A demolition and disposal contractor's own equipment workshop will build twelve machines a year for its crews. They need a remotely driven, six-wheeled manipulator robot that goes into damaged buildings and onto rubble, takes hold of bars, boxes and debris, and carries them out while people stay away. The operator drives it by radio, out of sight, and judges distance by camera alone.

The robot travels in a van, passes through doorways, and works outdoors in rain, dust and mud. Loads are often awkward, and the ground under the wheels is seldom flat. It must not tip itself over, and nothing may drop or roll away when power is cut. Anyone beside it must be able to stop it. Tools and probes up to 500 mm long ride under cover and are presented on command.

This is a premium product: reliability and repair in the crew's own workshop matter more than the purchase price.

| Need | Target or limit |
|---|---|
| Yearly volume | 12 |
| Stowed length × width × height | at most 2,200 × 850 × 1,600 mm |
| Mass without load | at most 500 kg (tail lift) |
| Payload | 30 kg at full stretch ahead or behind; 85 kg close in |
| Reach ahead of the front wheels | at least 1,900 mm |
| Reach above the floor | at least 2,700 mm |
| Working arc | at least 180° either way |
| Width of object gripped | up to 250 mm |
| Further tilt in hand while lifting | at least 8° |
| Speed on level ground | at least 7 km/h |
| Slope, unladen | 30°, climbing and parked |
| Obstacle under any one wheel, all six bearing | 80 mm |
| Ground clearance | at least 90 mm |
| Tools carried | 160 N |
| Mixed work per charge | 2 h |
| Supply | 48 V |

**Design reasoning**

## What the load and the ground ask

The hard case is 30 kg held far ahead on uneven ground. The next is 85 kg close in. I size the wheel drives for 445 kg: about 415 kg of robot, by adding up the pieces, and 30 kg of load. The bogie locks must bear 500 kg, with 85 kg aboard.

Mass rules out a steel frame. Deck and hull weigh about 65 kg in aluminium. In steel of the same thickness they would add some 125 kg and pass 500 kg.

## Where the arm stands

| Option | Result |
|---|---|
| Turret fixed at mid-deck | fingertips about 1,660 mm past the front tyres: too short |
| Turret fixed at the front | 2,100 mm ahead, but only about 1,220 mm past the rear tyres when it works behind |
| Turret on a lengthwise slide | 2,100 mm ahead, about 2,050 mm behind, 1,980 mm stowed |

The slide wins, with 826 mm of travel. The lower link is 580 mm long and folds backward. The boom runs 1,220 mm from elbow to wrist, back over the turret. Two size 25 profile rails sit in the deck's side slots, and a 25 × 5 ball screw runs above the gap between the two rows of batteries.

## Six tyres on the ground, then a rigid base

A rigid chassis would lift wheels on an 80 mm block. So each side's front and middle wheels share a rocker with ±12° of swing: 580 × sin 12° = 121 mm. The rear axle rocks ±10°: 590 × sin 10° = 102 mm.

A free suspension can't carry the lift. In front, the hull then rests only on the bogie pivots, 290 mm ahead of the middle axle. By estimate, about 270 kg × 0.29 m = 78 kg m resists, while the load alone asks 30 kg × 2.56 m = 77 kg m, before the arm's own weight. Locked, the robot stands on 590 × 1,160 mm.

Locking pins would only fit at set angles, so a floating brake caliper grips a steel sector on each rocker at any angle. It holds 2 × 25 kN × 0.4 × 0.087 m = 1,740 N m. The whole machine on one wheel, with 85 kg aboard, asks 500 × 9.81 × 0.29 = 1,420 N m. That takes a friction of at least 0.33, to be tested with wet and muddy pads; if they fall short, the caliper must be stronger. Two self-locking jacks run down onto the rear axle. On one rear wheel the same weight puts 500 × 9.81 × 0.295 / 0.135 = 10.7 kN on a jack rated for 10 kN static: before release the jacks must be stronger, or stand at least 145 mm from the middle.

The controller frees the arm only with all four locks closed. It stops moves that would leave less than 10° of tilt in hand.

## Force at each axis

Shoulder and elbow could have geared rotary joints. I choose roller-screw actuators of 18 kN (25 kN peak) on levers, which keep reducers out of the pivots. The price is a lever that shortens as the arm folds. The arm's own share below is an estimate.

| Axis | Needed | Available |
|---|---|---|
| Wheel, 30° | 445 × 9.81 × 0.5 × 0.2 / 6 = 73 N m | 90 rated, 200 peak |
| Slide, 30° | about 150 kg × 9.81 × 0.5 = 740 N | 2,000 N |
| Slew, 10° cross slope | about 1,300 × sin 10° = 225 N m | 330 rated |
| Shoulder, full stretch | 30 × 9.81 × 2.185 = 643, arm about 460 N m | 18 kN × 71 mm = 1,280 |
| Elbow, full stretch | 30 × 9.81 × 1.844 = 543, arm about 315 N m | 18 kN × 92 mm = 1,660 |
| Wrist pitch | 30 × 9.81 × 0.624 = 184, hand about 40 N m | 294 rated, 640 peak |
| Roll, load 0.2 m off centre | 30 × 9.81 × 0.2 = 59 N m | 67 rated |
| Jaws, 85 kg | 834 N | 2 × 1.2 kN peak × 0.4 friction = 960 N |

At 0.2 m off centre, 85 kg would ask 167 N m of the roll axis, above its 157 N m peak. It needs a larger drive, or such loads gripped within 67 / 834 = 0.08 m of their centre.

Each wheel has its own frameless motor, 40:1 planetary reducer and 4 N m rotor brake, which holds 160 N m at the wheel. At 106 rpm a 400 mm tyre runs 8.0 km/h. The rear wheels steer ±25°.

The boom is a 100 × 100 × 4 box. With 85 kg held straight out it sees about 1,500 N m at the front screws of the elbow cheeks: 1,500,000 / 43,700 mm³ = 34 N/mm². Tripled at the edge of a hole, that is about 103, below the 240 N/mm² yield of 6061-T6.

The fingers stay parallel on twin links and open to 300 mm. A self-locking screw keeps the grip without power. With 85 kg the grip has only 15% in hand, and a muddy bar could slip. For a twofold hold each pad must press with 2 × 834 / (2 × 0.4) = 2.1 kN: that takes a stronger jaw motor, with screw, links and pins worked out anew, and adds weight to the hand. The model below doesn't have that stronger jaw drive, and it must before a machine may lift.

## Pieces for twelve machines a year

This volume pays for no dies or moulds. The mechanical pieces are cut, bent or machined from stock.

| Pieces | Material | Process |
|---|---|---|
| Side plates, rockers, turret cheeks, link plates | 6061-T6 | routed from plate |
| Knuckles, axle beam, wrist drum, hand housing | 6061-T6 | milled |
| Hub housings and noses, barrel | 6061-T6 | turned, drilled |
| Boom | 6061-T6 box | sawn, drilled |
| Hull halves, lids, turret boxes, drawer | 5052-H32 | laser-cut; bent where folded |
| Fingers and jaw links | 7075-T6 | milled |
| Kingpins, wheel spindles | 42CrMo4 | turned |
| Arm pivot pins | 42CrMo4 | faced from drawn bar, hardened, ground |
| Ring gear, pinion | 42CrMo4 | turned, hobbed |
| Input and rotor shafts, wrist anchor | C45 | turned |
| Lock sectors, steering arms | S355 | laser-cut |
| Jaw nut | phosphor bronze | milled, tapped |
| Gaskets | EPDM, foam | laser-cut |

Routed and milled pockets need corner radii. The hull tub is too deep to bend in one piece, so two halves are welded along the keel.

Motors, reducers, actuators, bearings, rails, brakes, cameras, radio and tyres are bought.

## Power, stopping and cables

Four 12 V, 45 Ah AGM batteries in series store 48 × 45 = 2,160 Wh. They weigh 50 kg, but that weight sits between the wheels and helps hold the arm down. If two thirds is usable, two hours allow about 700 W on average.

Any of three stop buttons opens the main contactor. One turns with the turret and may face away, so there is one on each side of the hull: with a single one there, a person on the other side could be left without a button in reach. Brakes or self-locking screws then hold wheels, steering, slide and arm. The cameras stay on.

An energy chain with a 60 mm bend radius, 7.5 times its thickest cable, follows the slide. A loose coil inside the slewing ring takes the turret's 440°. A slip ring lets the gripper roll endlessly.

Cameras look from the tail, a mast, both sides of the elbow, the hand and the palm.

## Building and reaching it again

The hub drives are built and tested on the bench. The hull is fitted out with drawer, shelf, bogies, electrics and batteries before the deck closes it. Rear axle, hub drives, lids, carriage and wheels follow, then turret, link, boom, wrist and gripper.

The long lids come off with the carriage at its front stop and the batteries lift out beside the screw. The short lids come off with the carriage at mid-deck. The hand comes off with the wrist left whole. Without power, one key through the nose lifts the slide motor's brake and another winds the carriage.

## Against the brief

| Target | Verdict |
|---|---|
| Volume | no dedicated tooling; the workshop's hours for twelve are to be worked out |
| Stowed size | met: about 1,980 × 750 × 1,390 mm with the whip aerial |
| Mass | to be tested: budget 385 kg, pieces add up to about 415 kg; the 394 kg specified includes a 9 kg inert test bar |
| 30 kg at full stretch | to be tested: shoulder at 86% of its rated torque |
| 85 kg close in | missed: the jaws hold it with only 15% in hand, not twofold. The arm is to be tested: with the hand level the elbow needs about 1,850 of its 1,900 N m peak, and the wrist about 560 of its 640 N m peak; the controller must keep the hand tipped down by at least 30° with such loads, a limit that isn't in the model yet, which leaves the wrist 560 × cos 30° = 485 N m and the elbow 834 × 1.76 + 310 = 1,780 N m; the elbow's 20 kN stop allows that only on a lever of 89 mm or more |
| Reach ahead, up | met: 2,100 and 3,080 mm |
| Arc, grip | met: ±220°, 300 mm |
| Tilt in hand | to be tested: estimated 10° ahead, 12° behind |
| Speed | met by calculation: 8.0 km/h |
| 30° slope | torque and brakes suffice; stability and tyre grip (friction of at least tan 30° = 0.58) to be tested |
| 80 mm obstacle | met: about 100 mm under the worst wheel |
| Clearance | to be tested: 102 mm under the knuckles, which leaves 12 mm for the tyres to settle under load |
| Tools | 600 mm of drawer travel; 160 N to be tested |
| 2 h of work | to be tested |
| 48 V | met |
| Rain and dust | gaskets, glands and drain valves fitted; to be tested |
| Cost | not costed |

These weak spots stay open, and the buyer has still to be asked about them:

- There are no outriggers. To the side, 30 kg is stopped at an estimated 1,190 to 1,750 mm, and 85 kg at 520 to 970 mm.
- 85 kg is carried only with the slide at the rear.
- Fully folded, the shoulder's lever falls to 41 mm and the elbow's to 48 mm, which leaves 730 and 870 N m rated. 85 kg can't be held there, even with the hand tipped down. The load cells stop both axes at 20 kN, four fifths of the peak, with the way back left free; with the hand 30° down, the elbow then holds 85 kg only on a lever of 1,780 / 20 = 89 mm or more.
- Steering torque falls to 1.5 kN × 82 mm = 123 N m at one end of its travel. What the loaded rear wheels need is to be worked out; if it's more, the actuator must be stronger.

design.py (build123d, millimetres) builds the pieces and their assembly, and ends with product, the parts list, where each made piece names the folder of its shop programs. Part 1 of 7:

FILE: design.py
"""Six-wheeled disposal robot with a sliding, slewing turret and an electric arm. x to its right, y forward, z up."""

import math
from contextlib import contextmanager
from functools import cache
from typing import NamedTuple

from build123d import *


X, Y, Z = Vector(1, 0, 0), Vector(0, 1, 0), Vector(0, 0, 1)
SIDES = (1, -1)  # right, left
FIT = 0.04  # taken off a shaft or spigot that slides or runs in its bore
TIGHT, SNUG = 0.02, 0.01  # of a bearing ring that is pressed in or on, and of one on a small shaft
PRESS = 0.04  # of a bush or taper cup in aluminium, which grows more than they do when warm
SLIP = 0.15  # taken off a large spigot that only locates
LEAD_IN = 0.5
SOCKET_THREAD, PLUG_L = (12, 1.5), 22
HYBRID_THREAD, HYBRID_PLUG_L = (16, 1.5), 34
POWER_THREAD, POWER_PLUG_L = (20, 1.5), 50
GLAND_THREAD, GLAND_THREAD_L, GLAND_HOLE, GLAND_FLATS, GLAND_H, GLAND_NUT_T, GLAND_BEND = (20, 1.5), 10, 20.3, 24, 24, 3, 30
CORNER = 6.5  # inside corners of milled outlines and pockets
# Metric screws: pitch, clearance hole, counterbore, socket head diameter, key
METRIC = {3: (0.5, 3.4, 6.5, 5.5, 2.5), 4: (0.7, 4.5, 8.5, 7, 3), 5: (0.8, 5.5, 9.5, 8.5, 4), 6: (1, 6.6, 11, 10, 5),
          8: (1.25, 9, 14.5, 13, 6), 10: (1.5, 11, 17.5, 16, 8), 12: (1.75, 13.5, 20, 18, 10)}

# ---- The pose
CARRIAGE_Y = 28
SLEW = -10
LINK_RISE = 26  # the lower link points backward, this far above level
BOOM_RISE = 2
ROLL = 39

# ---- Wheels
WHEEL_PITCH, TRACK = 580, 590
TYRE_D, TYRE_W = 400, 160
LUGS, LUG_H, LUG_W = 20, 15, 22
RIM_D, RIM_W, RIM_LIP_D, RIM_T = 203, 140, 230, 4  # 8 inch bead seat
WHEEL_PCD, WHEEL_PILOT_D = 100, 60  # four M12 on a 100 circle
AXLE_Z = TYRE_D / 2
HUB_X = 200  # the face of rocker or knuckle on which a hub drive seats

# ---- Hub drive, along its axis from that face
HUB_SPIGOT_D, HUB_FLANGE_D, HUB_BODY_D, HUB_PCD, HUB_FLANGE_T = 104, 160, 120, 142, 10
CAP_Z, SHIELD_Z, HOUSING_Z, REDUCER_Z, NOSE_Z, NOSE_END, SPINDLE_FLANGE_Z, WHEEL_Z = -72, -27, -17, 38, 84, 143, 144, 156
CAP_BORE, CAP_FLOOR, CAP_PCD, CAP_FLAT, SOCKET_Z = 86, 3, 95, 48, -51
TERMINAL_BOX, TERMINAL_ROOM, TERMINAL_ROOF, TERMINAL_HOLES, CAP_LEAD_D = (38, 40, 28), 30, 7, (30, 32), 26
STATOR_D, STATOR_BORE, ROTOR_BORE, WINDING = 85, 63, 51, 5.5  # frameless motors of frame 85
HUB_STACK, HUB_STACK_Z = 23, -5.5
LEAD_HOLE_D, LEAD_HOLE_R, LEAD_ANGLES = 4.2, 39.5, (76.5, 85.5, 94.5, 103.5)  # three phases and the Hall cable
BRAKE_D, BRAKE_L, BRAKE_PCD, BRAKE_BORE = 76, 37, 66, 10
REAR_BEARING, REAR_BEARING_Z, RACEWAY = (12, 28, 8), -22.5, (0.9, 3.6)  # 6001
WAVE_WASHER, WAVE_WASHER_H = (27, 21, 0.3), 1.4  # 3.4 high when free, it presses the 6001's sliding outer ring with 40 N
FRONT_BEARING, FRONT_BEARING_Z = (15, 32, 9), 26  # 6002
SUN_BORE, SUN_Z, FLAT_DEPTH = 12, 42, 1
REDUCER_PILOT_D, NOSE_PILOT_D, NOSE_D = 60, 76, 78
WHEEL_BEARING, WHEEL_BEARING_Z = (30, 55, 17, 13), (110, 118)  # 32006, back to back
SEAL_BORE, SEAL_W, SPINDLE_NUT = 40, 7, (44, 11)
SPINDLE_SQUARE, SPINDLE_END_D, SPINDLE_END_Z, SPINDLE_FLANGE_D = 20, 26, 61, 124
SQUARE_PLAY = 0.2  # taken off the spindle's square, on which the planet carrier floats
HUB_RATIO = 40

# ---- Deck
DECK_X, DECK_REAR, DECK_FRONT = 210, -680, 700
DECK_TOP, DECK_BOTTOM, SKIRT_Z = 562, 470, 405
SIDE_T, TAIL_T, NOSE_T, LID_T = 25, 24, 15, 3
GASKET_T, GASKET_SET, FOAM_SET = 3, 2.5, 2  # gaskets, and what rubber and foam are squeezed to
FRAME_TOP = DECK_TOP - GASKET_SET
SKIRT_X = 198  # where the bogies' tyres rise beside them, the side plates are set back to this
SKIRT_Y = -310  # the side plates' deep part begins here, after a 45 degree step
NOSE_BEVEL, NOSE_COVER_Y = (40, 30), 570  # the deck slopes off at its front
LID_SEAM_Y, SEAM = 255, 0.5  # the long lids come off with the carriage at its front stop, the short ones with it in the middle
RAIL_Z, SLOT_W, SLOT_DEPTH = 524, 50, 4
POCKET_Z, POCKET_DEPTH, RIB_W, RIB_PITCH, FIRST_RIB = (424, 486), 7, 27, 187, -83.5
RIBS = [FIRST_RIB + k * RIB_PITCH for k in range(5)]
FUNNEL, WINDOW, FUNNEL_DEPTH = (372, 80), (110, 40), 20
TAIL_MID = round((FRAME_TOP + DECK_BOTTOM) / 2)
LID_SLOT, LID_SLOT_Y = 44, (-555, 440)
LIP_CLIP, LIP_GRIP, LIP_T = (10, 2), 0.2, 1.5  # rubber lips close the slot: reach over the lid and wall of their clip, and how far each of its jaws is spread
AXLE_PLATE_Y, AXLE_PLATE_T = (DECK_REAR + TAIL_T, -505), 20
AXLE_DOWEL, AXLE_DOWEL_Y, POST_DOWEL_Y, DOWEL_ROOM = (8, 40), (-605, -515), (-640, -550), 4  # dowels take the rear wheels' push from the post to the side plates
EYE_AT, EYE_STUD = (165, 475), 20.5  # for towing and lashing
BULKHEAD_Y, BULKHEAD_T, BULKHEAD_WINDOW_Z = RIBS[3] - 10, 20, (446, 492)
PANEL_T, PANEL_Z, ISOLATOR_X, CHARGE_X, PANEL_FUSES = 6, 466, 55, -120, {"Charge fuse": -85, "Converter fuse": -50, "Arm fuse": 118}  # sunk in the nose plate
HULL_STOP_AT = (-215, 455)  # a stop button in each side plate

# ---- Slide: profile rails of size 25, ball screw 25 x 5
RAIL_L, RAIL_W, RAIL_H, RAIL_PITCH, RAIL_SINK = 1300, 23, 22, 60, 9
RAIL_GROOVE = (24, 4)  # the rail stands on its lower wall, which is the datum
RAIL_X = DECK_X - SLOT_DEPTH - RAIL_GROOVE[1]
RAIL_HOLES = [(k - 10.5) * RAIL_PITCH for k in range(22)]
RAIL_STOPS, RAIL_STOP_D, RAIL_STOP_H = (RAIL_HOLES[1], RAIL_HOLES[-1]), 20, 12
BLOCK_L, BLOCK_W, BLOCK_H, BLOCK_HOLES, BLOCK_Y = 84, 48, 40, 35, 135
SCREW_Z, SCREW_D, SCREW_LEAD, SCREW_Y, JOURNAL_D, SCREW_END_D = 518, 25, 5, (-530, 410), 20, 17
SCREW_BEARING, END_BEARING = (20, 47, 15.25, 12), (20, 42, 12)  # 30204 and 6004
SCREW_HOUSING_D, SCREW_HOUSING_NOSE, SCREW_HOUSING_PCD, SCREW_SPIGOT_L, SCREW_SHOULDER, SCREW_NUT = 84, (62, 38), 70, 6, (15.25, 21.25), (32, 9.5)
END_BLOCK_W, END_BLOCK_T, END_BLOCK_TOP = 72, 16, 548
NUT_D, NUT_L, NUT_FLANGE_D, NUT_FLANGE_T, NUT_FLATS, NUT_PCD = 40, 51, 62, 10, 48, 51
BRACKET_Y, BRACKET_W, BRACKET_NECK, BRACKET_PAD = (-125, -75), 104, 20, 20
PLOUGH_Y, PLOUGH_W, PLOUGH_H, PLOUGH_TAPER = (-165, -10), 28, 19, 35
SLIDE_MOTOR_W, SLIDE_MOTOR_L, SLIDE_MOTOR_PILOT = 80, 150, 55
HAND_DRIVE_KEY, RELEASE_R, PLUG_THREAD = 6, 22, (10, 1)  # without power, one key through the nose lifts the motor's brake and a second winds the carriage
CHAIN, CHAIN_ROOM, CHAIN_R, CHAIN_PITCH, CHAIN_LINKS = (40, 20), (30, 15), 60, 30, 21  # the energy chain bends the thickest cable to 7.5 diameters
CHAIN_END, CHAIN_FOOT, CHAIN_CHEEK, CHAIN_PLAY = 35, 5.5, 2, 0.5  # its end brackets
CHAIN_X, CHAIN_Y, CHAIN_ARM_T = 160, (-35, -65), 4  # its last pivots, on the hull and on the carriage
TROUGH, TROUGH_Y, TROUGH_T = (48, 25), (-75, 455), 2
SADDLE, SADDLE_WAY, SADDLE_HOLES, SADDLE_AT = (44, 12, 12), (21, 10), 34, (85, -105)

# ---- Hull, drawer and what they hold
HULL_X, HULL_Z, HULL_T, HULL_BEND, HULL_END_T = 120, 125, 5, 8, 12
INNER_X, FLOOR_Z = HULL_X - HULL_T, HULL_Z + HULL_T
SHELF_Z, SHELF_T, CRADLE_T = 245, 8, 20
SHELF_TOP, CRADLE_TOP = SHELF_Z + SHELF_T, SHELF_Z + CRADLE_T
BATTERY, BATTERY_X, BATTERY_Y = (97, 250, 200), 63.5, (-148, 116)  # two rows, which lift out on either side of the ball screw
BATTERY_Z, TERMINAL_Y, TERMINAL_H, HANDLE_Y = SHELF_TOP - 3, 105, 6, 60
POST_FUSE, POST_FUSE_BAR, POST_FUSE_REACH = (22, 12), 3, 30
RISER_Y, RISER_D = -190, 9  # the drawer motor's lead comes up between the batteries
CLAMP_BAR, CLAMP_PAD, PILLAR_D, PILLAR_Y = (220, 50, 5), (80, 50, 10), 12, 14
CLAMP_Z = BATTERY_Z + BATTERY[2] + 0.7 * CLAMP_PAD[2]  # the foam is squeezed by 30%
CLAMP_TOP = CLAMP_Z + CLAMP_BAR[2]
DRIVE_CARD, DRIVE_CARD_X, DRIVE_CARD_Y = (30, 120, 110), (-84, -42, 0, 42, 84), 590
DRAWER_Y, DRAWER_Z, DRAWER_T, DRAWER_TRAVEL, DRAWER_FRONT_T = (-10, DECK_FRONT + FOAM_SET), (142, 205), 2, 600, 4
RUNNER, RUNNER_Y, RUNNER_Z = (12.7, 700, 45), -12, 176
DRAWER_X = INNER_X - RUNNER[0]
SPINDLE_Z, SPINDLE_D, SPINDLE_LEAD, DRAWER_BRACKET_Y = 220, 10, 12, -42
BOARD, BOARD_HOLES, BOARD_T, STANDOFF_H, STANDOFF_STUD = (100, 70), (90, 60), 1.6, 10, 4
CONTROLLER_PLUGS = {"supply": (-28, 27), "contactor": (28, 27), "drives": (8, -27), "camera": (-18, -27), "turret": (42, 0)}
TURRET_PLUGS = {"hull": (42, -10), "arm": (42, 14), "mast": (24, -27), "shoulder": (24, 27), "elbow": (2, 27), "stop": (2, -27), "radio": (-42, -14), "domes": (-42, 12), "video": (-22, -27)}
PLUG_TOP = 10
CONTROLLER_AT, STUD_X, STUD_Y, STUD_H, UNIT_FOOT = (74, 460), 16, 26, 10, 4
TWO_STUDS = [(-STUD_X, 0), (STUD_X, 0)]
FOUR_STUDS = [(x, y) for x, _ in TWO_STUDS for y in (STUD_Y, -STUD_Y)]
UNITS = {"Contactor": ((82, 360), (56, 56, 58), TWO_STUDS), "Minus bar": ((-4, 360), (58, 22, 14), TWO_STUDS),  # place on the shelf, size, terminals
         "Converter": ((-68, 460), (58, 84, 32), FOUR_STUDS),  # 48 V plus and minus in, 12 V plus and minus out
         "Lock drive": ((-68, 360), (58, 84, 32), [*FOUR_STUDS, (STUD_X, 0)]),  # two calipers, two jacks, and supply with CAN
         "Tilt sensor": ((32, 360), (58, 36, 20), [(STUD_X, 0)])}
REAR_GLAND, STEER_GLAND, ELBOW_GLAND_Y, ELBOW_GLAND_Z = (165, -275), (-150, -240), (372, 408), 368  # in the flanges, and in the walls
DRAIN_X, DRAIN_Y, DRAIN_THREAD = 80, (-282, 680), (12, 1.5)  # one in each corner of the floor

# ---- Bogies
BOGIE_Y, BOGIE_Z, BOGIE_RANGE = WHEEL_PITCH / 2, 275, 12
ROCKER_T, ROCKER_END_R, ROCKER_BOSS_R, ROCKER_NECK = 25, 86, 57, 42
LOCK_R, LOCK_D, LOCK_PLAY = 87, 36, 0.5  # a floating brake caliper grips a sector on the rocker, at any angle; each pad runs free by LOCK_PLAY
LOCK_FLOAT, LOCK_STROKE = 2.5, 4  # it centres itself by this much either way, and its screw takes up the pads' wear
CALIPER_W, CARRIER_W, CARRIER_FOOT, CARRIER_SPIGOT_D, CALIPER_Z, CALIPER_JAW, LOCK_MOTOR_D, LOCK_L = 54, 86, 5, 48, (62, 124), 26, 42, 95
SECTOR_R, SECTOR_ANGLE, SECTOR_T, SECTOR_FOOT = 106, 33, 8, (124, -16, 26)
BOGIE_BUSH = (40, 44, 26, 53, 2)  # bore, outside, length, flange, flange thickness
BOGIE_HUB_X, BOGIE_HUB_D, BOGIE_FLANGE_D, BOGIE_FLANGE_T = (150, 226), 60, 104, 12
PIVOT_BLOCK_W, PIVOT_BLOCK_Z = 100, (-45, 117)
BUFFER, BUFFER_PLATE, BUFFER_HOLES, BOGIE_BUFFER_Y = (25, 120, 30), (150, 5), 135, 250  # rubber rails of 3000 mm2, which rocker and axle beam meet flat
END_CAP_D, END_CAP_T, END_FLOAT = 52, 6, 0.2

# ---- Rear axle
BEAM_X, BEAM_Y, BEAM_Z, BEAM_T = 174, (-672, -510), (304, 416), (15, 25)
ROCK_Z, ROCK_RANGE, POST_X, AXLE_BUFFER_X = 375, 10, 40, 104
PIVOT_BUSH, CROSS_PIN = (30, 34, 26, 42, 2), (6, 40)
JACK_AT, JACK_FLANGE, JACK_NECK, JACK_BODY = (135, -628), (60, 48, 8), (34, 34), (40, 68)  # two jacks lock the axle at any angle
JACK_RAM_D, JACK_FOOT, JACK_GAP, JACK_STROKE = 20, (30, 8), 28, 55
KINGPIN_X, KINGPIN_BLOCK_X, KINGPIN_FLANGE_D, KINGPIN_FLANGE_T, KINGPIN_PILOT_D, KINGPIN_PCD = 150, 112, 84, 8, 20, 62
KNUCKLE_X, KNUCKLE_R, KNUCKLE_TOP, KNUCKLE_WALL, KNUCKLE_T = 120, 98, 284, 10, 24
ARM_T, ARM_END_R, TRACK_ARM, STEER_ARM, STEER_RANGE = 10, 26, 140, 112, 25
ACKERMANN = math.degrees(math.atan2(KINGPIN_X, WHEEL_PITCH + BOGIE_Y))  # the arms point at the middle between the fixed axles
TRACK_ROD_W, TRACK_ROD_T, TRACK_PIN_L, THRUST_WASHER = 26, 10, 12, (24, 1.5)
STEER_PIN_D, STEER_PIN_L, PIN_THREAD_L, STEER_POST_D, POST_SPIGOT_D = 12, 16, 16, 24, 15
STEER_ANCHOR, ANCHOR_T, STEER_Z, STEER_EYE_H = (-138, 124 - WHEEL_PITCH), 22, 326, STEER_PIN_L - END_FLOAT

# ---- Carriage and slewing ring
CARRIAGE_L, CARRIAGE_Z, CARRIAGE_T, CARRIAGE_CHEEK_T, CARRIAGE_CHEEK_Z = 360, 569, 18, 15, 496
CHEEK_X = RAIL_X + BLOCK_H
CARRIAGE_TOP = CARRIAGE_Z + CARRIAGE_T
CARRIAGE_POCKETS, CARRIAGE_WINDOW = ((-170, -100), (5, 85), (100, 170)), (-85, -10)
FENCE_H, FENCE_BEVEL = 40, (40, 22)
MODULE, GEAR_TEETH, PINION_TEETH, GEAR_W, GEAR_BORE, BACKLASH = 3, 108, 18, 16, 236, 0.15
PINION_X = MODULE * (GEAR_TEETH + PINION_TEETH) / 2
GEAR_LIP = (310, 4)  # it centres the gear on the slewing ring
PINION_BORE, PINION_HUB_D, PINION_L, PINION_KEY = 20, 38, 30, (6, 6, 25)
RING_BORE, RING_D, RING_W, RING_RACE_D, RING_PCD = 160, 295, 35, 227.5, (184, 270)
RING_Z = CARRIAGE_TOP + GEAR_W
SPIGOT_T, SPIGOT_PILOT_D, SPIGOT_RIM, HARNESS_BORE, HARNESS_SEAL = 3, 100, 4, 74, (80, 4)  # its rim stands above the turret's floor, and a rubber disc closes it
HARNESS = {"signal": (8, (20, 0)), "plus": (6.5, (-20, -6)), "minus": (6.5, (-16, 10)), "video": (3, (0, -10))}  # what passes that disc: diameter, place
COIL_FLOOR, COIL_SLOT = CARRIAGE_Z + 6, (23, -76, -58)  # the harness lies coiled inside the ring
GUARD_R, GUARD_NOSE_R, GUARD_WALL, GUARD_H, GUARD_GAP = 172, 36, 8, 50, 1

# ---- Turret
BASE_Z, BASE_T = RING_Z + RING_W + SPIGOT_T, 18
BASE_TOP = BASE_Z + BASE_T
BASE_Y = (-205, 285)
TURRET_X, TURRET_T = 110, 18
TURRET_OUTLINE = [(-178, BASE_TOP), (282, BASE_TOP), (282, 735, 50), (133, 1028, 15), (0, 1028, 30), (-186, 938, 20), (-142, 800, 12), (-178, 790, 10)]
TURRET_POCKET = [(-140, 915), (-110, 815), (-20, 860), (130, 860), (150, 900), (105, 1000), (5, 1000)]  # inside
SHOULDER, ANCHOR, TIE_BAR, TIE_BAR_D = (225, 720), (-150, 716), (-166, 772), 16
BOX_X, BOX_Y, BOX_TOP, BOX_T = 245, 121, 872, 2
RADIO = (104, 228, 46)
STOP_AT, STOP_HOLE_D, STOP_STEM, STOP_L = (195, 760), 22.3, 14, 45
LUG_L, LUG_FOOT, LUG_DOWEL, CHEEK_DOWEL, CHEEK_DOWEL_Y = 104, 30, (10, 30), (8, 30), (-128, 222)
DIAMOND_D, DIAMOND_LAND, DIAMOND_RELIEF = 12, 2, 0.5  # the head of each cheek's rear pin, which takes up 0.18 either way in the distance of the holes
BOX_GASKET_W, APRON = 8, (84, 22)
VIDEO_SWITCH, VIDEO_SWITCH_AT, BOOM_FUSE, BOOM_FUSE_AT = (58, 28, 100), (-224, -62), (58, 22, 20), (-190, -68)
VIDEO_SOCKETS = [(11 * k, y) for k in range(-2, 3) for y in (-6, 6)]  # eight in, one out, and the supply
SLEW_MOTOR_D, SLEW_MOTOR_W, SLEW_MOTOR_L, SLEW_MOTOR_PILOT = 80, 96, 185, 64
MAST_AT, MAST_D, MAST_L, MAST_STROKE, MAST_FOOT = (-186, 50), (72, 60, 48), 225, 160, (96, 120)
TURRET_BOARD_AT, ARM_DRIVE_AT, ARM_DRIVE = (80, 790), (-62, 765), (40, 80, 150)

# ---- Lower link, from the shoulder; it points along -y
LINK_L, LINK_X, LINK_T, LINK_R = 580, 62, 16, 48
LEVER, TRUNNION = (-105, 0), (-130, 76)  # the shoulder actuator's pin, the elbow actuator's seat
CROSS_TUBES, CROSS_TUBE_D = [(-290, -14), (-370, -28), (-450, -28)], 28
SHOULDER_HUB_D, SHOULDER_SPIGOT_D, SHOULDER_PCD, SHOULDER_LAND = 84, 50, 67, 88
ARM_BUSH, TRUNNION_BUSH, EYE_BUSH = (30, 34, 16, 42, 2), (25, 28, 16.5, 35, 1.5), (20, 23, 11.5, 30, 1.5)
ACTUATOR_BODY, ACTUATOR_TUBE_D, ACTUATOR_ROD_D, ACTUATOR_EYE_D = (110, 84), 56, 32, 44
TRUNNION_FLOAT = 0.5  # taken off the case's width, so that it lines itself up with the rod's eye
ACTUATOR_MOTOR = (82, 135)  # the hollow motor with its brake lies round the screw
SHOULDER_TUBE, ELBOW_TUBE = 245, 285
SHOULDER_SET, ELBOW_SET = 0, 60  # the set screws in the rods' eyes, from the rod's line
SENSOR_D, SENSOR_H, SENSOR_PCD, MAGNET, MAGNET_CUP = 62, 14, 50, (6, 3), (15, 10)

# ---- Boom, from the elbow
BOOM_W, BOOM_WALL, BOOM_CORNER, BOOM_Y, BOOM_Z = 100, 4, 5, (62, 1060), 95
BOOM_TOP, BOOM_BOTTOM = BOOM_Z + BOOM_W / 2, BOOM_Z - BOOM_W / 2
HEAD_T, ELBOW_LEVER = 10, (133, 20)
TAIL_FOOT, TAIL_HEAD = (-100, -25), (58, BOOM_TOP)
HEAD_OUTLINE = [TAIL_FOOT, (-92, -42, 5), (120, -42, 30), (310, BOOM_BOTTOM, 10), (310, BOOM_TOP), TAIL_HEAD]
ELBOW_HUB_D, ELBOW_SPIGOT_D, ELBOW_PCD = 72, 42, 58
BOOM_RIBS, BOOM_RIB_T, BOOM_RIB_BORE, CABLE_HOLE_D = (85, 285), 30, 60, 25
TAIL_COVER_T, TAIL_SLOT = 2, (18, 110)
FINGER_HOLE_AT, FINGER_HOLE_D = (40, 90), 32  # through it the harness is led into the boom; a round cap shuts it
CAMERA_BAR, AERIAL_X, AERIAL_L = (360, 40, 16), -85, 350
DOME_AT, DOME_D, DOME_L, DOME_ARM_T, DOME_PCD = (302, 15), 120, 212, 22, 80

# ---- Wrist, from its pitch axis
WRIST_Y, WRIST_R, WRIST_CHEEK_T, WRIST_PLUG_L, WRIST_BLOCK_L = 1220, 75, 12, 60, 82
BELT_PITCH, BELT_W, PULLEY_TEETH, PULLEY_X = 3, 9, (18, 72), 65  # HTD 3M
BELT_CENTRES, BELT_TAKE_UP = 117.1, 3  # for a belt of 125 teeth, tightened by sliding the motor
PITCH_MOTOR_D, PITCH_MOTOR_L, PITCH_MOTOR_PCD, PITCH_MOTOR_PILOT, PITCH_SHAFT_D = 62, 84, 46, 30, 8
BELT_COVER_R, BELT_COVER_H, BELT_COVER_WALL = (50, 68), 26, 10
SPLINE_D, SPLINE_W, SPLINE_PCD, SPLINE_X, CUP_D, CUP_X = 135, 17, 120, 3.5, 101.6, -25.1  # strain wave set of size 40
DRUM_LID_FIT = 0.12  # taken off the lid's wide spigot, so that any lid goes into any drum
CUP_BOSS_D, CUP_BOSS_T, CUP_BORE, CUP_PCD, WAVE_BORE, WAVE_HUB_X = 64, 8.5, 32, 50, 14, 27.9
WRIST_BEARING, WRIST_BEARING_X, DRUM_X, STUB_SPIGOT_D, LID_FLANGE_X, LID_BOSS_D = (70, 90, 10), 37, 49, 40, 39.5, 104
INPUT_BEARING_X, WRIST_SHIM, SOCKET_PITCH = (32, 53), (76, 1), 28  # the shim is peeled until the drum has 0.05 of end float

# ---- Hand, from the pitch axis
HAND_W, HAND_BEVEL, HAND_Y, HAND_BACK_T, HAND_WALL = 124, 16, (95, 255), 10, 12
HAND_WEB, HAND_CORNER, HAND_HOLES = (156, 166), 22, 96
ROLL_BRAKE_D, ROLL_BRAKE_L, ROLL_BRAKE_PCD, ROLL_DISC, SLEEVE_TAIL = 72, 22, 65, (59, 170, 176), (48, 42.5)
ROLL_FLANGE_D, ROLL_FLANGE_T, ROLL_PCD, ROLL_BODY_D, ROLL_DEPTH, ROLL_FACE = 115, 9, 102, 90, 27.5, 21  # hollow strain wave unit of size 25
ROLL_OUT_D, ROLL_OUT_PCD, ROLL_IN_D, ROLL_IN_PCD, ROLL_IN_END, ROLL_BORE = 76, 57, 42, 35.5, -33.5, 29
ROLL_STACK, ROLL_STACK_Y = 13, 201
SLIP_RING_D, SLIP_ROTOR_D, ROLL_ENCODER = 24, 14, (28, 14)
SLIP_TRACKS = (6, 18)  # the drum of its rings: how far behind the capsule's nose, and its diameter
BARREL_PILOT_L, SLIP_DRIVER, SLIP_FLOAT = 3, (5, 11), 0.5  # a slot in the barrel drives the slip ring's rotor by a lug (width, reach), and leaves it free all round
HAND_CAMERA, PROBE_D, PROBE_Y, PROBE_Z = (76, 150, 34), 14, (130, 385), -98

# ---- Gripper; its jaws open along z
BARREL_D, BARREL_WALL, BARREL_FLOOR, BARREL_END, PALM_T = 116, 9, 8, 380, 12
BARREL_Y, PALM_FACE = HAND_Y[1] + ROLL_FACE, BARREL_END + PALM_T
JAW_MOTOR_D, JAW_MOTOR_L, JAW_MOTOR_PILOT, JAW_SCREW_D, JAW_SCREW_PITCH = 56, 80, 32, 16, 2
JAW_PIVOT, GUIDE_OFFSET, JAW_LINK, JAW_LEVER, JAW_LEVER_ANGLE = (426, 50), (-9, 26), 150, 30, -109
JAW_LINK_W, JAW_LINK_R, FINGER_W, JAW_PIN_D, JAW_CHEEK_T = 40, 10, 27, 8, 10
FINGER_L, FINGER_FACE, PAD_T, PAD_Y, PAD_W, JAW_OPENING = 86, 9, 8, (12, 84), 25, 300
JAW_NUT_Y, JAW_NUT_H, JAW_WING_L, JAW_WING, JAW_SQUEEZE = (-15, 20), 64, 24, 14, 3.5  # the drive can take each pad so far past touching
JAW_BLOCK, JAW_BLOCK_FLOOR, JAW_BUSH = 14, 11.5, (10, 25)
JAW_CAMERA, JAW_CAMERA_X = (22, 38), -44  # it looks between the links at the fingertips

# ---- The inert dummy that the gripper carries
BAR, BAR_X, BAR_Y, BAR_GRIP = (1220, 76, 110), -55, 624, 0.3  # the pads are pressed in by BAR_GRIP
BAR_ROD, BAR_TIP = (750, 900), (980, 55)


# ======== Sketches and features ========

UP = (Align.CENTER, Align.CENTER, Align.MIN)
ADD, CUT = Mode.ADD, Mode.SUBTRACT


def polar(r, angle):
    return r * math.cos(math.radians(angle)), r * math.sin(math.radians(angle))


def circle_of(pcd, count, start=0):
    return [polar(pcd / 2, start + k * 360 / count) for k in range(count)]


def corners(w, h, at=(0, 0)):
    return [(at[0] + a * w / 2, at[1] + b * h / 2) for a, b in ((-1, -1), (1, -1), (1, 1), (-1, 1))]


def across(x):
    """Sketch plane with (y, z), looking along +x."""
    return Plane.YZ.offset(x)


def facing(y):
    """Sketch plane with (x, z); its normal is -y."""
    return Plane.XZ.offset(-y)


def level(z):
    return Plane.XY.offset(z)


def outline(points):
    """A polygon; a third number rounds that corner, or chamfers it if it is negative."""
    with BuildSketch(mode=Mode.PRIVATE) as sketch:
        flat = [p[:2] for p in points]
        area = sum(a[0] * b[1] - a[1] * b[0] for a, b in zip(flat, flat[1:] + flat[:1]))
        Polygon(*(flat if area > 0 else flat[::-1]), align=None)
        for u, v, size in (p for p in points if len(p) > 2 and p[2]):
            corner = sketch.vertices().sort_by_distance((u, v, 0))[0]
            fillet(corner, size) if size > 0 else chamfer(corner, -size)
    return sketch.sketch


def panel(u0, u1, v0, v1, r=0):
    return outline([(u0, v0, r), (u1, v0, r), (u1, v1, r), (u0, v1, r)])


def symmetric(half):
    """The points of an outline from those of its right half."""
    return [*half, *((-p[0], *p[1:]) for p in reversed(half) if p[0])]


def lobes(*discs):
    """The outline of a band drawn tight round discs (u, v, r), given counter-clockwise."""
    with BuildSketch(mode=Mode.PRIVATE) as sketch:
        touches = []
        for (u0, v0, r0), (u1, v1, r1) in zip(discs, discs[1:] + discs[:1]):
            normal = math.degrees(math.atan2(v1 - v0, u1 - u0) - math.acos((r0 - r1) / math.hypot(u1 - u0, v1 - v0)))
            touches += [Vector(u0, v0) + polar(r0, normal), Vector(u1, v1) + polar(r1, normal)]
        with BuildLine():
            for k in range(0, len(touches), 2):
                straight = Line(touches[k], touches[k + 1])
                TangentArc(touches[k + 1], touches[(k + 2) % len(touches)], tangent=straight % 1)
        make_face()
    return sketch.sketch


def folded(points, t, r):
    """The section of a sheet of thickness t that lies to the left of a line of points, bent with inside radius r."""
    ways = [(Vector(b) - Vector(a)).normalized() for a, b in zip(points, points[1:])]
    near, far = [], []
    for k, p in enumerate(points):
        a, b = ways[max(k - 1, 0)], ways[min(k, len(ways) - 1)]
        other, turn = Vector(p) + Z.cross(a + b) * (t / (1 + a.dot(b))), a.cross(b).Z
        radii = (r + t, r) if turn > 1e-6 else (r, r + t) if turn < -1e-6 else (0, 0)
        near.append((*p, radii[0]))
        far.append((other.X, other.Y, radii[1]))
    return outline(near + far[::-1])


def flatted(d, depth):
    """A round with one flat, toward +y."""
    with BuildSketch(mode=Mode.PRIVATE) as sketch:
        Circle(d / 2)
        with Locations((0, d - depth)):
            Rectangle(d, d, mode=CUT)
    return sketch.sketch


def prism(plane, sketch, amount, mode=ADD):
    extrude(plane * sketch, amount, dir=plane.z_dir, mode=mode)


def block(x0, x1, y0, y1, z0, z1, mode=ADD):
    with Locations(((x0 + x1) / 2, (y0 + y1) / 2, (z0 + z1) / 2)):
        Box(abs(x1 - x0), abs(y1 - y0), abs(z1 - z0), mode=mode)


def turned(profile, mode=ADD):
    """A revolve about z from corners (diameter, z) or (diameter, z, chamfer)."""
    revolve(Plane.XZ * outline([(p[0] / 2, p[1], -p[2] if len(p) > 2 else 0) for p in profile]), Axis.Z, mode=mode)


def toward(at, way):
    """A place whose z axis points along way."""
    return Plane(Vector(at), z_dir=way).location


def rounds(points, way, d, length, mode=ADD):
    with Locations(*(toward(p, way) for p in points)):
        Cylinder(d / 2, length, align=UP, mode=mode)


def holes(points, way, d, depth):
    rounds(points, way, d, depth, CUT)


def slots(plane, points, w, travel, depth):
    """Slots along the plane's first axis, cut against its normal."""
    with BuildSketch(plane) as sketch:
        with Locations(*points):
            SlotCenterToCenter(travel, w)
    extrude(sketch.sketch, -depth, mode=CUT)


def sinks(points, way, d, depth):
    """90 degree countersinks, d across at the face."""
    with Locations(*(toward(p, way) for p in points)):
        Cone(d / 2, d / 2 - depth, depth, align=UP, mode=CUT)


def seats(points, way, d, depth):
    """Bores that fit something, with their lead-in."""
    holes(points, way, d, depth)
    sinks(points, way, d + 2 * LEAD_IN, LEAD_IN)


def tapped(points, way, size, depth, through=False):
    holes(points, way, size, depth)
    if not through:
        holes(points, way, size - METRIC[size][0], depth + 2.5 * METRIC[size][0])


def spacer_bar(d, half, size=8):
    turned([(0, -half), (d, -half, LEAD_IN), (d, half, LEAD_IN), (0, half)])
    for s in SIDES:
        tapped([(0, 0, s * half)], Z * -s, size, 3 * size)


def tube(d, bore, z0, z1, mode=ADD):
    turned([(bore, z0), (d, z0), (d, z1), (bore, z1)], mode)


class Bolts(NamedTuple):
    """A pattern of screws: where they enter the first piece, the way of their shanks, and how much they pass before the thread."""
    size: int
    length: int
    grip: float
    points: list
    way: Vector
    kind: str = "ISO4762"
    sunk: bool = False

    @property
    def sink(self):
        return self.size + 0.5 if self.sunk else 0

    def at(self, depth):
        return [Vector(p) + self.way * depth for p in self.points]

    def mirrored(self):
        return self._replace(points=[(-Vector(p).X, Vector(p).Y, Vector(p).Z) for p in self.points], way=Vector(-self.way.X, self.way.Y, self.way.Z))

    def both(self):
        return self, self.mirrored()

    def seen_from(self, place):
        """The same screws in the coordinates of a piece that stands at place."""
        back = place.inverse()
        return self._replace(points=[(back * Pos(Vector(p))).position for p in self.points], way=(back * Pos(self.way)).position - back.position)

    def threads(self):
        """The tapped holes, as a bought unit lists them."""
        ends = zip(self.at(self.grip), self.at(self.sink + self.length + 2))
        return [{"male": False, "d": self.size, "pitch": METRIC[self.size][0], "from": list(a), "to": list(b)} for a, b in ends]


def clear(*patterns):
    """The clearance holes of screws, with their counterbores or countersinks."""
    for b in patterns:
        _, hole, counterbore, _, _ = METRIC[b.size]
        holes(b.points, b.way, hole, b.grip)
        if b.sunk:
            holes(b.points, b.way, counterbore, b.sink)
        if b.kind == "ISO10642":
            sinks(b.points, b.way, 2.24 * b.size + 0.1, (2.24 * b.size + 0.1 - hole) / 2)


def tap(*patterns, through=0):
    """The tapped holes of screws: blind, or through a wall of that thickness."""
    for b in patterns:
        depth = through or b.sink + b.length - b.grip + 1.6 * METRIC[b.size][0]
        tapped(b.at(b.grip), b.way, b.size, depth, bool(through))


def gear_outline(teeth):
    """Involute teeth at 20 degrees, with a gap on +x."""
    pitch = MODULE * teeth / 2
    base, tip, root = pitch * math.cos(math.radians(20)), pitch + MODULE, pitch - 1.25 * MODULE
    involute = lambda r: math.degrees(math.tan(a := math.acos(min(base / r, 1))) - a)
    half = lambda r: 90 / teeth - math.degrees(BACKLASH / 2 / pitch) + involute(pitch) - involute(r)
    low = max(base, root)
    with BuildSketch(mode=Mode.PRIVATE) as sketch:
        with BuildLine():
            for k in range(teeth):
                middle = (k + 0.5) * 360 / teeth
                for side in SIDES:
                    ThreePointArc(*(polar(r, middle + side * half(r)) for r in (low, (low + tip) / 2, tip)))
                    if low > root:
                        Line(polar(root, middle + side * half(low)), polar(low, middle + side * half(low)))
                Line(polar(tip, middle - half(tip)), polar(tip, middle + half(tip)))
                Line(polar(root, middle + half(low)), polar(root, middle + 360 / teeth - half(low)))
        make_face()
    return sketch.sketch


# ======== Standard parts ========

@cache
def make_screw(kind, size, length):
    head, key = METRIC[size][3:]
    with BuildPart() as screw:
        tip = [(0, -length), (size, -length, 0.1 * size)]
        if kind == "ISO4762":
            top = size
            turned([*tip, (size, 0), (head, 0), (head, top, 0.08 * size), (0, top)])
        elif kind == "ISO7380":
            top, key = 0.55 * size, 0.62 * size
            turned([*tip, (size, 0), (1.9 * size, 0), (1.9 * size, 0.15 * top), (1.5 * size, 0.6 * top), (0.8 * size, top), (0, top)])
        elif kind == "ISO10642":
            top, key = 0, 0.62 * size
            turned([*tip, (size, -0.62 * size), (2.24 * size, 0), (0, 0)])
        elif kind == "ISO4026":
            top, key = 0, 0.5 * size
            turned([*tip, (size, 0), (0, 0)])
        else:
            turned([*tip, (size, 0), (0, 0)])
            with BuildSketch():
                RegularPolygon(head / 2, 6, major_radius=False)
            extrude(amount=0.63 * size)
        if kind != "ISO4017":
            with BuildSketch(level(top)):
                RegularPolygon(key / 2, 6, major_radius=False)
            extrude(amount=-0.42 * size, mode=CUT)
    return screw.part


@cache
def make_ring(d, bore, z0, z1):
    with BuildPart() as ring:
        tube(d, bore, z0, z1)
    return ring.part


def race(bore, d):
    return bore + 0.32 * (d - bore)


def make_inner_ring(bore, d, w):
    return make_ring(race(bore, d), bore, 0, w)


def make_outer_ring(bore, d, w):
    return make_ring(d, race(bore, d) + 0.6, 0, w)


def make_sprung_rings(bore, d, w):
    """A bearing whose outer ring slides in its seat, so that only the balls hold it against the spring. Their row is drawn as a rib in the inner ring's raceway"""
    (depth, width), shoulder = RACEWAY, race(bore, d)
    with BuildPart() as inner:
        add(make_inner_ring(bore, d, w))
        tube(d, shoulder - 2 * depth, (w - width) / 2, (w + width) / 2, CUT)
    with BuildPart() as outer:
        add(make_outer_ring(bore, d, w))
        tube(d, shoulder - 2 * depth + FIT, (w - width + FIT) / 2, (w + width - FIT) / 2)
    return inner.part, outer.part


def make_taper_cup(bore, d, w, cup):
    with BuildPart() as ring:
        turned([(d - 11, 0), (d, 0), (d, cup), (d - 4, cup)])
    return ring.part


def make_taper_cone(bore, d, w, cup):
    with BuildPart() as ring:
        turned([(bore, 0.2), (d - 11.1, 0.2), (d - 4.2, cup), (bore + 10, cup + 1), (bore + 10, w), (bore, w)])
    return ring.part


def make_bush(bore, d, length, flange, t):
    """The flange's underside seats on z = 0; it is a tenth under its size, which gives each pivot its end float."""
    with BuildPart() as bush:
        turned([(bore, t - length), (d + PRESS, t - length, 0.4), (d + PRESS, 0), (flange, 0), (flange, t - END_FLOAT / 2), (bore, t - END_FLOAT / 2)])
    return bush.part


def make_lock_nut(thread, d, h):
    """Its nylon ring locks it wherever it is set; a castellated socket turns it from the end."""
    with BuildPart() as nut:
        turned([(thread, 0), (d, 0, 1.5), (d, h), (thread, h)])
        with PolarLocations(d / 2, 4):
            Box(4, 5, 3 * h, mode=CUT)
    return nut.part


BUFFER_BOLTS = Bolts(6, 20, BUFFER_PLATE[1], [(-4, s * BUFFER_HOLES / 2, BUFFER_PLATE[1]) for s in SIDES], -Z)


def make_buffer_plate():
    length, t = BUFFER_PLATE
    with BuildPart() as plate:
        block(-BUFFER[0] / 2, BUFFER[0] / 2, -length / 2, length / 2, 0, t)
        clear(BUFFER_BOLTS)
    return plate.part


def make_buffer():
    w, length, h = BUFFER
    with BuildPart() as buffer:
        block(-w / 2, w / 2, -length / 2, length / 2, BUFFER_PLATE[1], h)
    return buffer.part


def make_wave_washer():
    """Three waves, at its working height."""
    d, bore, t = WAVE_WASHER
    wave = (WAVE_WASHER_H - t) / 2
    rims = [Edge.make_spline([(*polar(r, a), wave + wave * math.cos(math.radians(3 * a))) for a in range(0, 360, 10)], periodic=True) for r in (bore / 2, d / 2)]
    with BuildPart() as washer:
        extrude(Face.make_surface_from_curves(*rims), t, dir=Z)
    return washer.part


def hexagon(plane, flats, h, mode=ADD):
    with BuildSketch(plane) as sketch:
        RegularPolygon(flats / 2, 6, major_radius=False)
    extrude(sketch.sketch, h, mode=mode)


def make_gland(cable_d):
    """Thread M20 x 1.5; it seats on z = 0, and its seal is drawn shut on the cable."""
    d = GLAND_THREAD[0]
    with BuildPart() as gland:
        turned([(0, -GLAND_THREAD_L), (d, -GLAND_THREAD_L, 0.7), (d, 0), (GLAND_FLATS - 1, 0), (GLAND_FLATS - 1, GLAND_H, 4), (0, GLAND_H)])
        hexagon(level(0), GLAND_FLATS, 6)
        hexagon(level(7), GLAND_FLATS, 9)
        holes([(0, 0, GLAND_H)], -Z, cable_d, GLAND_H + GLAND_THREAD_L)
        holes([(0, 0, 6)], -Z, 14, 6 + GLAND_THREAD_L)
    return gland.part


def make_elbow_gland():
    """Thread M20 x 1.5; it seats on z = 0, and the 10 mm cable leaves along x."""
    d, mouth = GLAND_THREAD[0], across(GLAND_BEND).shift_origin((GLAND_BEND, 0, GLAND_BEND))
    with BuildPart() as gland:
        turned([(0, -GLAND_THREAD_L), (d, -GLAND_THREAD_L, 0.7), (d, 0), (0, 0)])
        for across_d, mode in ((d + 1, ADD), (14, CUT)):
            with BuildSketch() as section:
                Circle(across_d / 2)
            revolve(section.sketch, Axis((GLAND_BEND, 0, 0), Y), 90, mode=mode)
        hexagon(mouth, GLAND_FLATS, 18)
        holes([mouth.origin], X, 10, 18)
        holes([(0, 0, 0)], -Z, 14, GLAND_THREAD_L)
    return gland.part


def make_drain_valve():
    """Thread M12 x 1.5, which ends flush with the floor; its non-return flap is left undrawn"""
    with BuildPart() as valve:
        rounds([(0, 0, 0)], -Z, DRAIN_THREAD[0], HULL_T)
        hexagon(level(0), 17, 4)
        holes([(0, 0, 4)], -Z, 6, 4 + HULL_T)
    return valve.part


def make_screw_plug():
    """DIN 908 M10 x 1."""
    with BuildPart() as plug:
        turned([(0, -8), (PLUG_THREAD[0], -8, 0.7), (PLUG_THREAD[0], 0), (14, 0), (14, 3, LEAD_IN), (0, 3)])
        hexagon(level(3), 5, -5, CUT)
    return plug.part


def make_shoulder_screw(length):
    """ISO 7379, shoulder 12 with M10; the head bears on z = 0."""
    with BuildPart() as screw:
        turned([(0, -length - PIN_THREAD_L), (10, -length - PIN_THREAD_L, 1), (10, -length), (STEER_PIN_D - FIT, -length), (STEER_PIN_D - FIT, 0), (18, 0), (18, 9, 0.8), (0, 9)])
        with BuildSketch(level(9)):
            RegularPolygon(3, 6, major_radius=False)
        extrude(amount=-5, mode=CUT)
    return screw.part


def make_eye_bolt():
    """DIN 580 M12; the collar bears on z = 0."""
    with BuildPart() as bolt:
        turned([(0, -EYE_STUD), (12, -EYE_STUD, 1), (12, 0), (30, 0), (30, 6), (18, 10), (0, 10)])
        with Locations(Plane.YZ.location * Pos(0, 26)):
            Torus(21, 5)
    return bolt.part


def make_socket():
    """A sealed panel socket with its plug on, thread M12 x 1.5."""
    with BuildPart() as socket:
        turned([(0, -13), (9, -13), (9, -7), (12, -7), (12, 0), (17, 0), (17, 4), (15, 4), (15, 16), (12, PLUG_L), (0, PLUG_L)])
    return socket.part


def make_hybrid_socket():
    """A sealed panel socket of size M17 with its plug on, thread M16 x 1.5."""
    with BuildPart() as socket:
        turned([(0, -13), (13, -13), (13, -7), (HYBRID_THREAD[0], -7), (HYBRID_THREAD[0], 0), (21, 0), (21, 16, 1), (18, 16), (18, HYBRID_PLUG_L, 3), (0, HYBRID_PLUG_L)])
    return socket.part


def make_power_socket(length):
    """A sealed panel socket of size M23 with its plug or cap on, thread M20 x 1.5."""
    with BuildPart() as socket:
        turned([(0, -7), (POWER_THREAD[0], -7), (POWER_THREAD[0], 0), (26, 0), (26, 20, 1), (22, 20), (22, length, 3), (0, length)])
    return socket.part


def make_nut(size, flats, h):
    with BuildPart() as nut:
        with BuildSketch():
            RegularPolygon(flats / 2, 6, major_radius=False)
            Circle(size / 2, mode=CUT)
        extrude(amount=h)
    return nut.part


def make_grommet(d, t):
    """For a hole of diameter d in a wall from z = 0 to t."""
    with BuildPart() as grommet:
        turned([(d - 4, -2), (d, -2), (d + 2, 0), (d, 0), (d, t), (d + 6, t), (d + 6, t + 2), (d - 4, t + 2)])
    return grommet.part


def make_hole_cap(d, t):
    """A domed rubber cap for a hole of diameter d in a wall from z = 0 to t."""
    with BuildPart() as cap:
        revolve(Plane.XZ * outline([(0, t), (d / 2 - 2, t), (d / 2 - 2, -2), (d / 2, -2), (d / 2 + 1, 0), (d / 2, 0), (d / 2, t), (d / 2 + 4, t), (d / 2 + 4, t + 5, 4), (0, t + 5)]), Axis.Z)
    return cap.part


def make_standoff():
    """Hexagon standoff M3, male and female."""
    with BuildPart() as standoff:
        with BuildSketch():
            RegularPolygon(2.75, 6, major_radius=False)
        extrude(amount=STANDOFF_H)
        rounds([(0, 0, 0)], -Z, 3, STANDOFF_STUD)
        holes([(0, 0, STANDOFF_H)], -Z, 3, 7)
    return standoff.part


def make_stator(stack):
    with BuildPart() as stator:
        tube(STATOR_D, STATOR_BORE, 0, stack)
        tube(STATOR_D - 4.4, STATOR_BORE + 1, -WINDING, stack + WINDING)
        tube(STATOR_D - 14, STATOR_BORE + 1, -WINDING - 2.5, -WINDING)  # Hall board
    return stator.part


def make_rotor(stack):
    return make_ring(STATOR_BORE - 1.2, ROTOR_BORE, 0, stack)


def make_board():
    with BuildPart() as board:
        prism(level(0), panel(-BOARD[0] / 2, BOARD[0] / 2, -BOARD[1] / 2, BOARD[1] / 2), BOARD_T)
        holes([(x, y, 0) for x, y in corners(*BOARD_HOLES)], Z, 3.2, BOARD_T)
    return board.part


def make_controller_board():
    return make_board()


def make_turret_board():
    return make_board()


# ======== Wheel and hub drive: z is the axle, outward from the mounting face ========

TYRE_MID = TRACK / 2 - HUB_X
HUB_BOLTS = Bolts(8, 25, HUB_FLANGE_T, [(x, y, HUB_FLANGE_T) for x, y in circle_of(HUB_PCD, 6, 30)], -Z)
CAP_BOLTS = Bolts(5, 65, HOUSING_Z - CAP_Z, [(x, y, CAP_Z) for x, y in circle_of(CAP_PCD, 4, 45)], Z)
BRAKE_BOLTS = Bolts(4, 45, BRAKE_L, [(x, y, SHIELD_Z - BRAKE_L) for x, y in circle_of(BRAKE_PCD, 3, 30)], Z)
NOSE_BOLTS = Bolts(6, 70, NOSE_Z + 10 - REDUCER_Z, [(x, y, NOSE_Z + 10) for x, y in circle_of(WHEEL_PCD, 8)], -Z)
WHEEL_BOLTS = Bolts(12, 16, RIM_T, [(x, y, WHEEL_Z + RIM_T) for x, y in circle_of(WHEEL_PCD, 4)], -Z, "ISO4017")
BRAKE_HUB_Z = SHIELD_Z - 5
TERMINAL_TOP = CAP_FLAT + TERMINAL_BOX[2]
TERMINAL_BOLTS = Bolts(3, 35, TERMINAL_BOX[2], [(x, TERMINAL_TOP, z) for x, z in corners(*TERMINAL_HOLES, (0, SOCKET_Z))], -Y)

def make_tyre():
    r, w, bead = TYRE_D / 2, TYRE_W / 2, RIM_W / 2 - RIM_T
    with BuildPart() as crown:
        with BuildSketch(Plane.XZ):
            with BuildLine():
                ThreePointArc((r - 10, 4 - w), (r, 0), (r - 10, w - 4))
                Polyline((r - 10, w - 4), (r - 18, w), (140, w - 10), (140, 10 - w), (r - 18, -w), (r - 10, 4 - w))
            make_face()
        revolve(axis=Axis.Z)
    with BuildPart() as lug:
        prism(across(r - 55), outline([(-38, -6), (LUG_W - 38, -6), (16 + LUG_W, 50), (30 + LUG_W, w + 2), (26, w + 2), (14, 50)]), 60)
        add(crown.part, mode=Mode.INTERSECT)
    with BuildPart() as tyre:
        wall = [(RIM_D / 2, bead), (RIM_LIP_D / 2 + 1, bead), (138, w + 3, 40), (r - LUG_H - 6, w - 12, 22)]
        revolve(Plane.XZ * outline([*wall, (r - LUG_H + 1, 0, 300), *((p[0], -p[1], *p[2:]) for p in reversed(wall))]), Axis.Z)
        other = mirror(lug.part, Plane.XY, mode=Mode.PRIVATE)
        add([Rot(0, 0, (k + 0.25) * 360 / LUGS) * lug.part for k in range(LUGS)] + [Rot(0, 0, (k + 0.75) * 360 / LUGS) * other for k in range(LUGS)])
    return tyre.part


def make_rim():
    z0, z1, bore = TYRE_MID - RIM_W / 2, TYRE_MID + RIM_W / 2, RIM_D - 2 * RIM_T
    with BuildPart() as rim:
        turned([(bore, z0), (RIM_LIP_D, z0), (RIM_LIP_D, z0 + RIM_T), (RIM_D, z0 + RIM_T), (RIM_D, z1 - RIM_T), (RIM_LIP_D, z1 - RIM_T), (RIM_LIP_D, z1), (bore, z1, 2),
                (bore, 134), (176, 134), (134, WHEEL_Z + RIM_T), (WHEEL_PILOT_D, WHEEL_Z + RIM_T), (WHEEL_PILOT_D, WHEEL_Z), (130, WHEEL_Z), (172, 130), (bore, 130)])
        clear(WHEEL_BOLTS)
        rounds([(*polar(92, 45), 134)], Z, 8, 26)  # valve
    return rim.part


def make_motor_housing():
    seat, wall = HUB_STACK_Z + HUB_STACK, FRONT_BEARING_Z + FRONT_BEARING[2]
    with BuildPart() as housing:
        turned([(STATOR_D, HOUSING_Z, LEAD_IN), (HUB_SPIGOT_D - SLIP, HOUSING_Z, LEAD_IN), (HUB_SPIGOT_D - SLIP, 0), (HUB_FLANGE_D, 0, LEAD_IN), (HUB_FLANGE_D, HUB_FLANGE_T, 1),
                (HUB_BODY_D, HUB_FLANGE_T), (HUB_BODY_D, REDUCER_Z, LEAD_IN), (REDUCER_PILOT_D - FIT, REDUCER_Z), (REDUCER_PILOT_D - FIT, REDUCER_Z + 2, LEAD_IN), (27, REDUCER_Z + 2),
                (27, wall), (FRONT_BEARING[1], wall), (FRONT_BEARING[1], FRONT_BEARING_Z, LEAD_IN), (STATOR_D - 3, FRONT_BEARING_Z), (STATOR_D - 3, seat), (STATOR_D, seat)])
        clear(HUB_BOLTS)
        tap(CAP_BOLTS, NOSE_BOLTS)
    return housing.part


WAVE_SEAT_Z = REAR_BEARING_Z - WAVE_WASHER_H


def make_end_shield():
    face, bore = REAR_BEARING_Z + REAR_BEARING[2], WAVE_WASHER[1] - 1
    with BuildPart() as shield:
        turned([(bore, SHIELD_Z), (HUB_SPIGOT_D - 0.5, SHIELD_Z, LEAD_IN), (HUB_SPIGOT_D - 0.5, HOUSING_Z), (STATOR_D - FIT, HOUSING_Z), (STATOR_D - FIT, face, LEAD_IN),
                (REAR_BEARING[1], face, LEAD_IN), (REAR_BEARING[1], WAVE_SEAT_Z), (bore, WAVE_SEAT_Z)])
        clear(CAP_BOLTS)
        tap(BRAKE_BOLTS, through=face - SHIELD_Z)
        holes([(*polar(LEAD_HOLE_R, a), SHIELD_Z) for a in LEAD_ANGLES], Z, LEAD_HOLE_D, face - SHIELD_Z)
    return shield.part


def make_brake_cap():
    with BuildPart() as cap:
        turned([(0, CAP_Z), (HUB_SPIGOT_D - 0.5, CAP_Z, LEAD_IN), (HUB_SPIGOT_D - 0.5, SHIELD_Z), (CAP_BORE, SHIELD_Z, LEAD_IN), (CAP_BORE, CAP_Z + CAP_FLOOR), (0, CAP_Z + CAP_FLOOR)])
        clear(CAP_BOLTS)
        block(-CAP_FLAT, CAP_FLAT, CAP_FLAT, HUB_SPIGOT_D, CAP_Z, SOCKET_Z + TERMINAL_BOX[1] / 2 + 0.5, CUT)  # the terminal box seals on this flat
        holes([(0, CAP_FLAT, SOCKET_Z)], -Y, CAP_LEAD_D, 12)
        tap(TERMINAL_BOLTS, through=12)
    return cap.part


def make_terminal_box():
    """The leads hang out of the cap and are crimped to the socket's contacts; then the box goes on without being turned."""
    w, length, h = TERMINAL_BOX
    with BuildPart() as box:
        prism(facing(TERMINAL_TOP), outline([(*p, 3) for p in corners(w, length, (0, SOCKET_Z))]), h)
        prism(facing(CAP_FLAT), outline([(*p, 10) for p in corners(TERMINAL_ROOM, TERMINAL_ROOM, (0, SOCKET_Z))]), TERMINAL_ROOF - h, CUT)
        holes([(0, TERMINAL_TOP, SOCKET_Z)], -Y, POWER_THREAD[0], TERMINAL_ROOF)
        clear(TERMINAL_BOLTS)
    return box.part


def make_rotor_shaft():
    rear, seat, ends = REAR_BEARING_Z + REAR_BEARING[2], HUB_STACK_Z + HUB_STACK, (BRAKE_HUB_Z - 14, SUN_Z + 12)
    with BuildPart() as shaft:
        turned([(0, ends[0]), (BRAKE_BORE - FIT, ends[0], LEAD_IN), (BRAKE_BORE - FIT, REAR_BEARING_Z - 1), (REAR_BEARING[0] + SNUG, REAR_BEARING_Z - 1, LEAD_IN), (REAR_BEARING[0] + SNUG, rear), (16, rear),
                (16, HUB_STACK_Z), (ROTOR_BORE - FIT, HUB_STACK_Z, LEAD_IN), (ROTOR_BORE - FIT, seat), (54, seat), (54, seat + 2), (19, seat + 2), (19, FRONT_BEARING_Z),
                (FRONT_BEARING[0] + SNUG, FRONT_BEARING_Z), (FRONT_BEARING[0] + SNUG, SUN_Z, LEAD_IN), (SUN_BORE - FIT, SUN_Z), (SUN_BORE - FIT, ends[1], LEAD_IN), (0, ends[1])])
        block(-8, 8, BRAKE_BORE / 2 - FLAT_DEPTH - FIT, 8, ends[0], BRAKE_HUB_Z + 1, CUT)  # flats drive the brake hub and the sun
        block(-8, 8, SUN_BORE / 2 - FLAT_DEPTH - FIT, 8, SUN_Z, ends[1], CUT)
    return shaft.part


def make_brake_body():
    with BuildPart() as body:
        tube(BRAKE_D, 19, SHIELD_Z - BRAKE_L, SHIELD_Z)
        tube(58, 19, BRAKE_HUB_Z - 5.7, BRAKE_HUB_Z + 0.1, CUT)
        clear(BRAKE_BOLTS)
    return body.part


def make_brake_disc():
    with BuildPart() as disc:
        rounds([(0, 0, BRAKE_HUB_Z)], -Z, 57, 5.5)
        rounds([(0, 0, BRAKE_HUB_Z)], -Z, 18, 14)
        prism(level(BRAKE_HUB_Z), flatted(BRAKE_BORE, FLAT_DEPTH), -14, CUT)
    return disc.part


def make_reducer_case():
    with BuildPart() as case:
        turned([(REDUCER_PILOT_D, REDUCER_Z), (HUB_BODY_D, REDUCER_Z, 1), (HUB_BODY_D, NOSE_Z, 1), (NOSE_PILOT_D, NOSE_Z), (NOSE_PILOT_D, NOSE_Z - 2.5), (70.4, NOSE_Z - 2.5),
                (70.4, SUN_Z + 14.3), (24.4, SUN_Z + 14.3), (24.4, REDUCER_Z + 2.5), (REDUCER_PILOT_D, REDUCER_Z + 2.5)])
        clear(NOSE_BOLTS)
    return case.part


def make_reducer_sun():
    with BuildPart() as sun:
        rounds([(0, 0, SUN_Z)], Z, 24, 14)
        prism(level(SUN_Z), flatted(SUN_BORE, FLAT_DEPTH), 13, CUT)
    return sun.part


def make_reducer_carrier():
    with BuildPart() as carrier:
        rounds([(0, 0, SUN_Z + 14.6)], Z, 70, NOSE_Z - 3 - SUN_Z - 14.6)
        prism(level(SPINDLE_END_Z - 1), outline(corners(SPINDLE_SQUARE, SPINDLE_SQUARE)), 30, CUT)
    return carrier.part


def make_hub_nose():
    bore, (inner, outer) = WHEEL_BEARING[1] - PRESS, WHEEL_BEARING_Z
    with BuildPart() as nose:
        turned([(bore, NOSE_Z - 2, LEAD_IN), (NOSE_PILOT_D - FIT, NOSE_Z - 2, LEAD_IN), (NOSE_PILOT_D - FIT, NOSE_Z), (HUB_BODY_D, NOSE_Z, LEAD_IN), (HUB_BODY_D, NOSE_Z + 10, 1),
                (NOSE_D, NOSE_Z + 10), (NOSE_D, NOSE_END, 2), (bore, NOSE_END, 1), (bore, outer), (48, outer), (48, inner), (bore, inner)])
        clear(NOSE_BOLTS)
    return nose.part


SPINDLE_THREAD = (NOSE_Z - 2.5, WHEEL_BEARING_Z[0] - WHEEL_BEARING[2] + 2)


def make_wheel_spindle():
    journal, inner, shoulder = WHEEL_BEARING[0], WHEEL_BEARING_Z[0] + 2, WHEEL_BEARING_Z[1] + WHEEL_BEARING[2]
    with BuildPart() as spindle:
        turned([(0, SPINDLE_END_Z), (SPINDLE_END_D, SPINDLE_END_Z, 1), (SPINDLE_END_D, SPINDLE_THREAD[0]), (journal, SPINDLE_THREAD[0], 1), (journal, inner),
                (journal + TIGHT, inner + 2), (journal + TIGHT, shoulder), (SEAL_BORE, shoulder, 1), (SEAL_BORE, SPINDLE_FLANGE_Z), (SPINDLE_FLANGE_D, SPINDLE_FLANGE_Z, LEAD_IN), (SPINDLE_FLANGE_D, WHEEL_Z, LEAD_IN), (WHEEL_PILOT_D - 0.2, WHEEL_Z),
                (WHEEL_PILOT_D - 0.2, WHEEL_Z + 9, 2), (0, WHEEL_Z + 9)])
        with BuildSketch(level(SPINDLE_END_Z)):  # the square that the planet carrier drives
            Circle(SPINDLE_END_D)
            Rectangle(SPINDLE_SQUARE - SQUARE_PLAY, SPINDLE_SQUARE - SQUARE_PLAY, mode=CUT)
        extrude(amount=NOSE_Z - 2.9 - SPINDLE_END_Z, mode=CUT)
        tap(WHEEL_BOLTS, through=WHEEL_Z - SPINDLE_FLANGE_Z)
        holes([(x, y, WHEEL_Z) for x, y in circle_of(WHEEL_PCD, 4, 45)], -Z, 13, WHEEL_Z - SPINDLE_FLANGE_Z)  # the driver's way to the nose screws
    return spindle.part
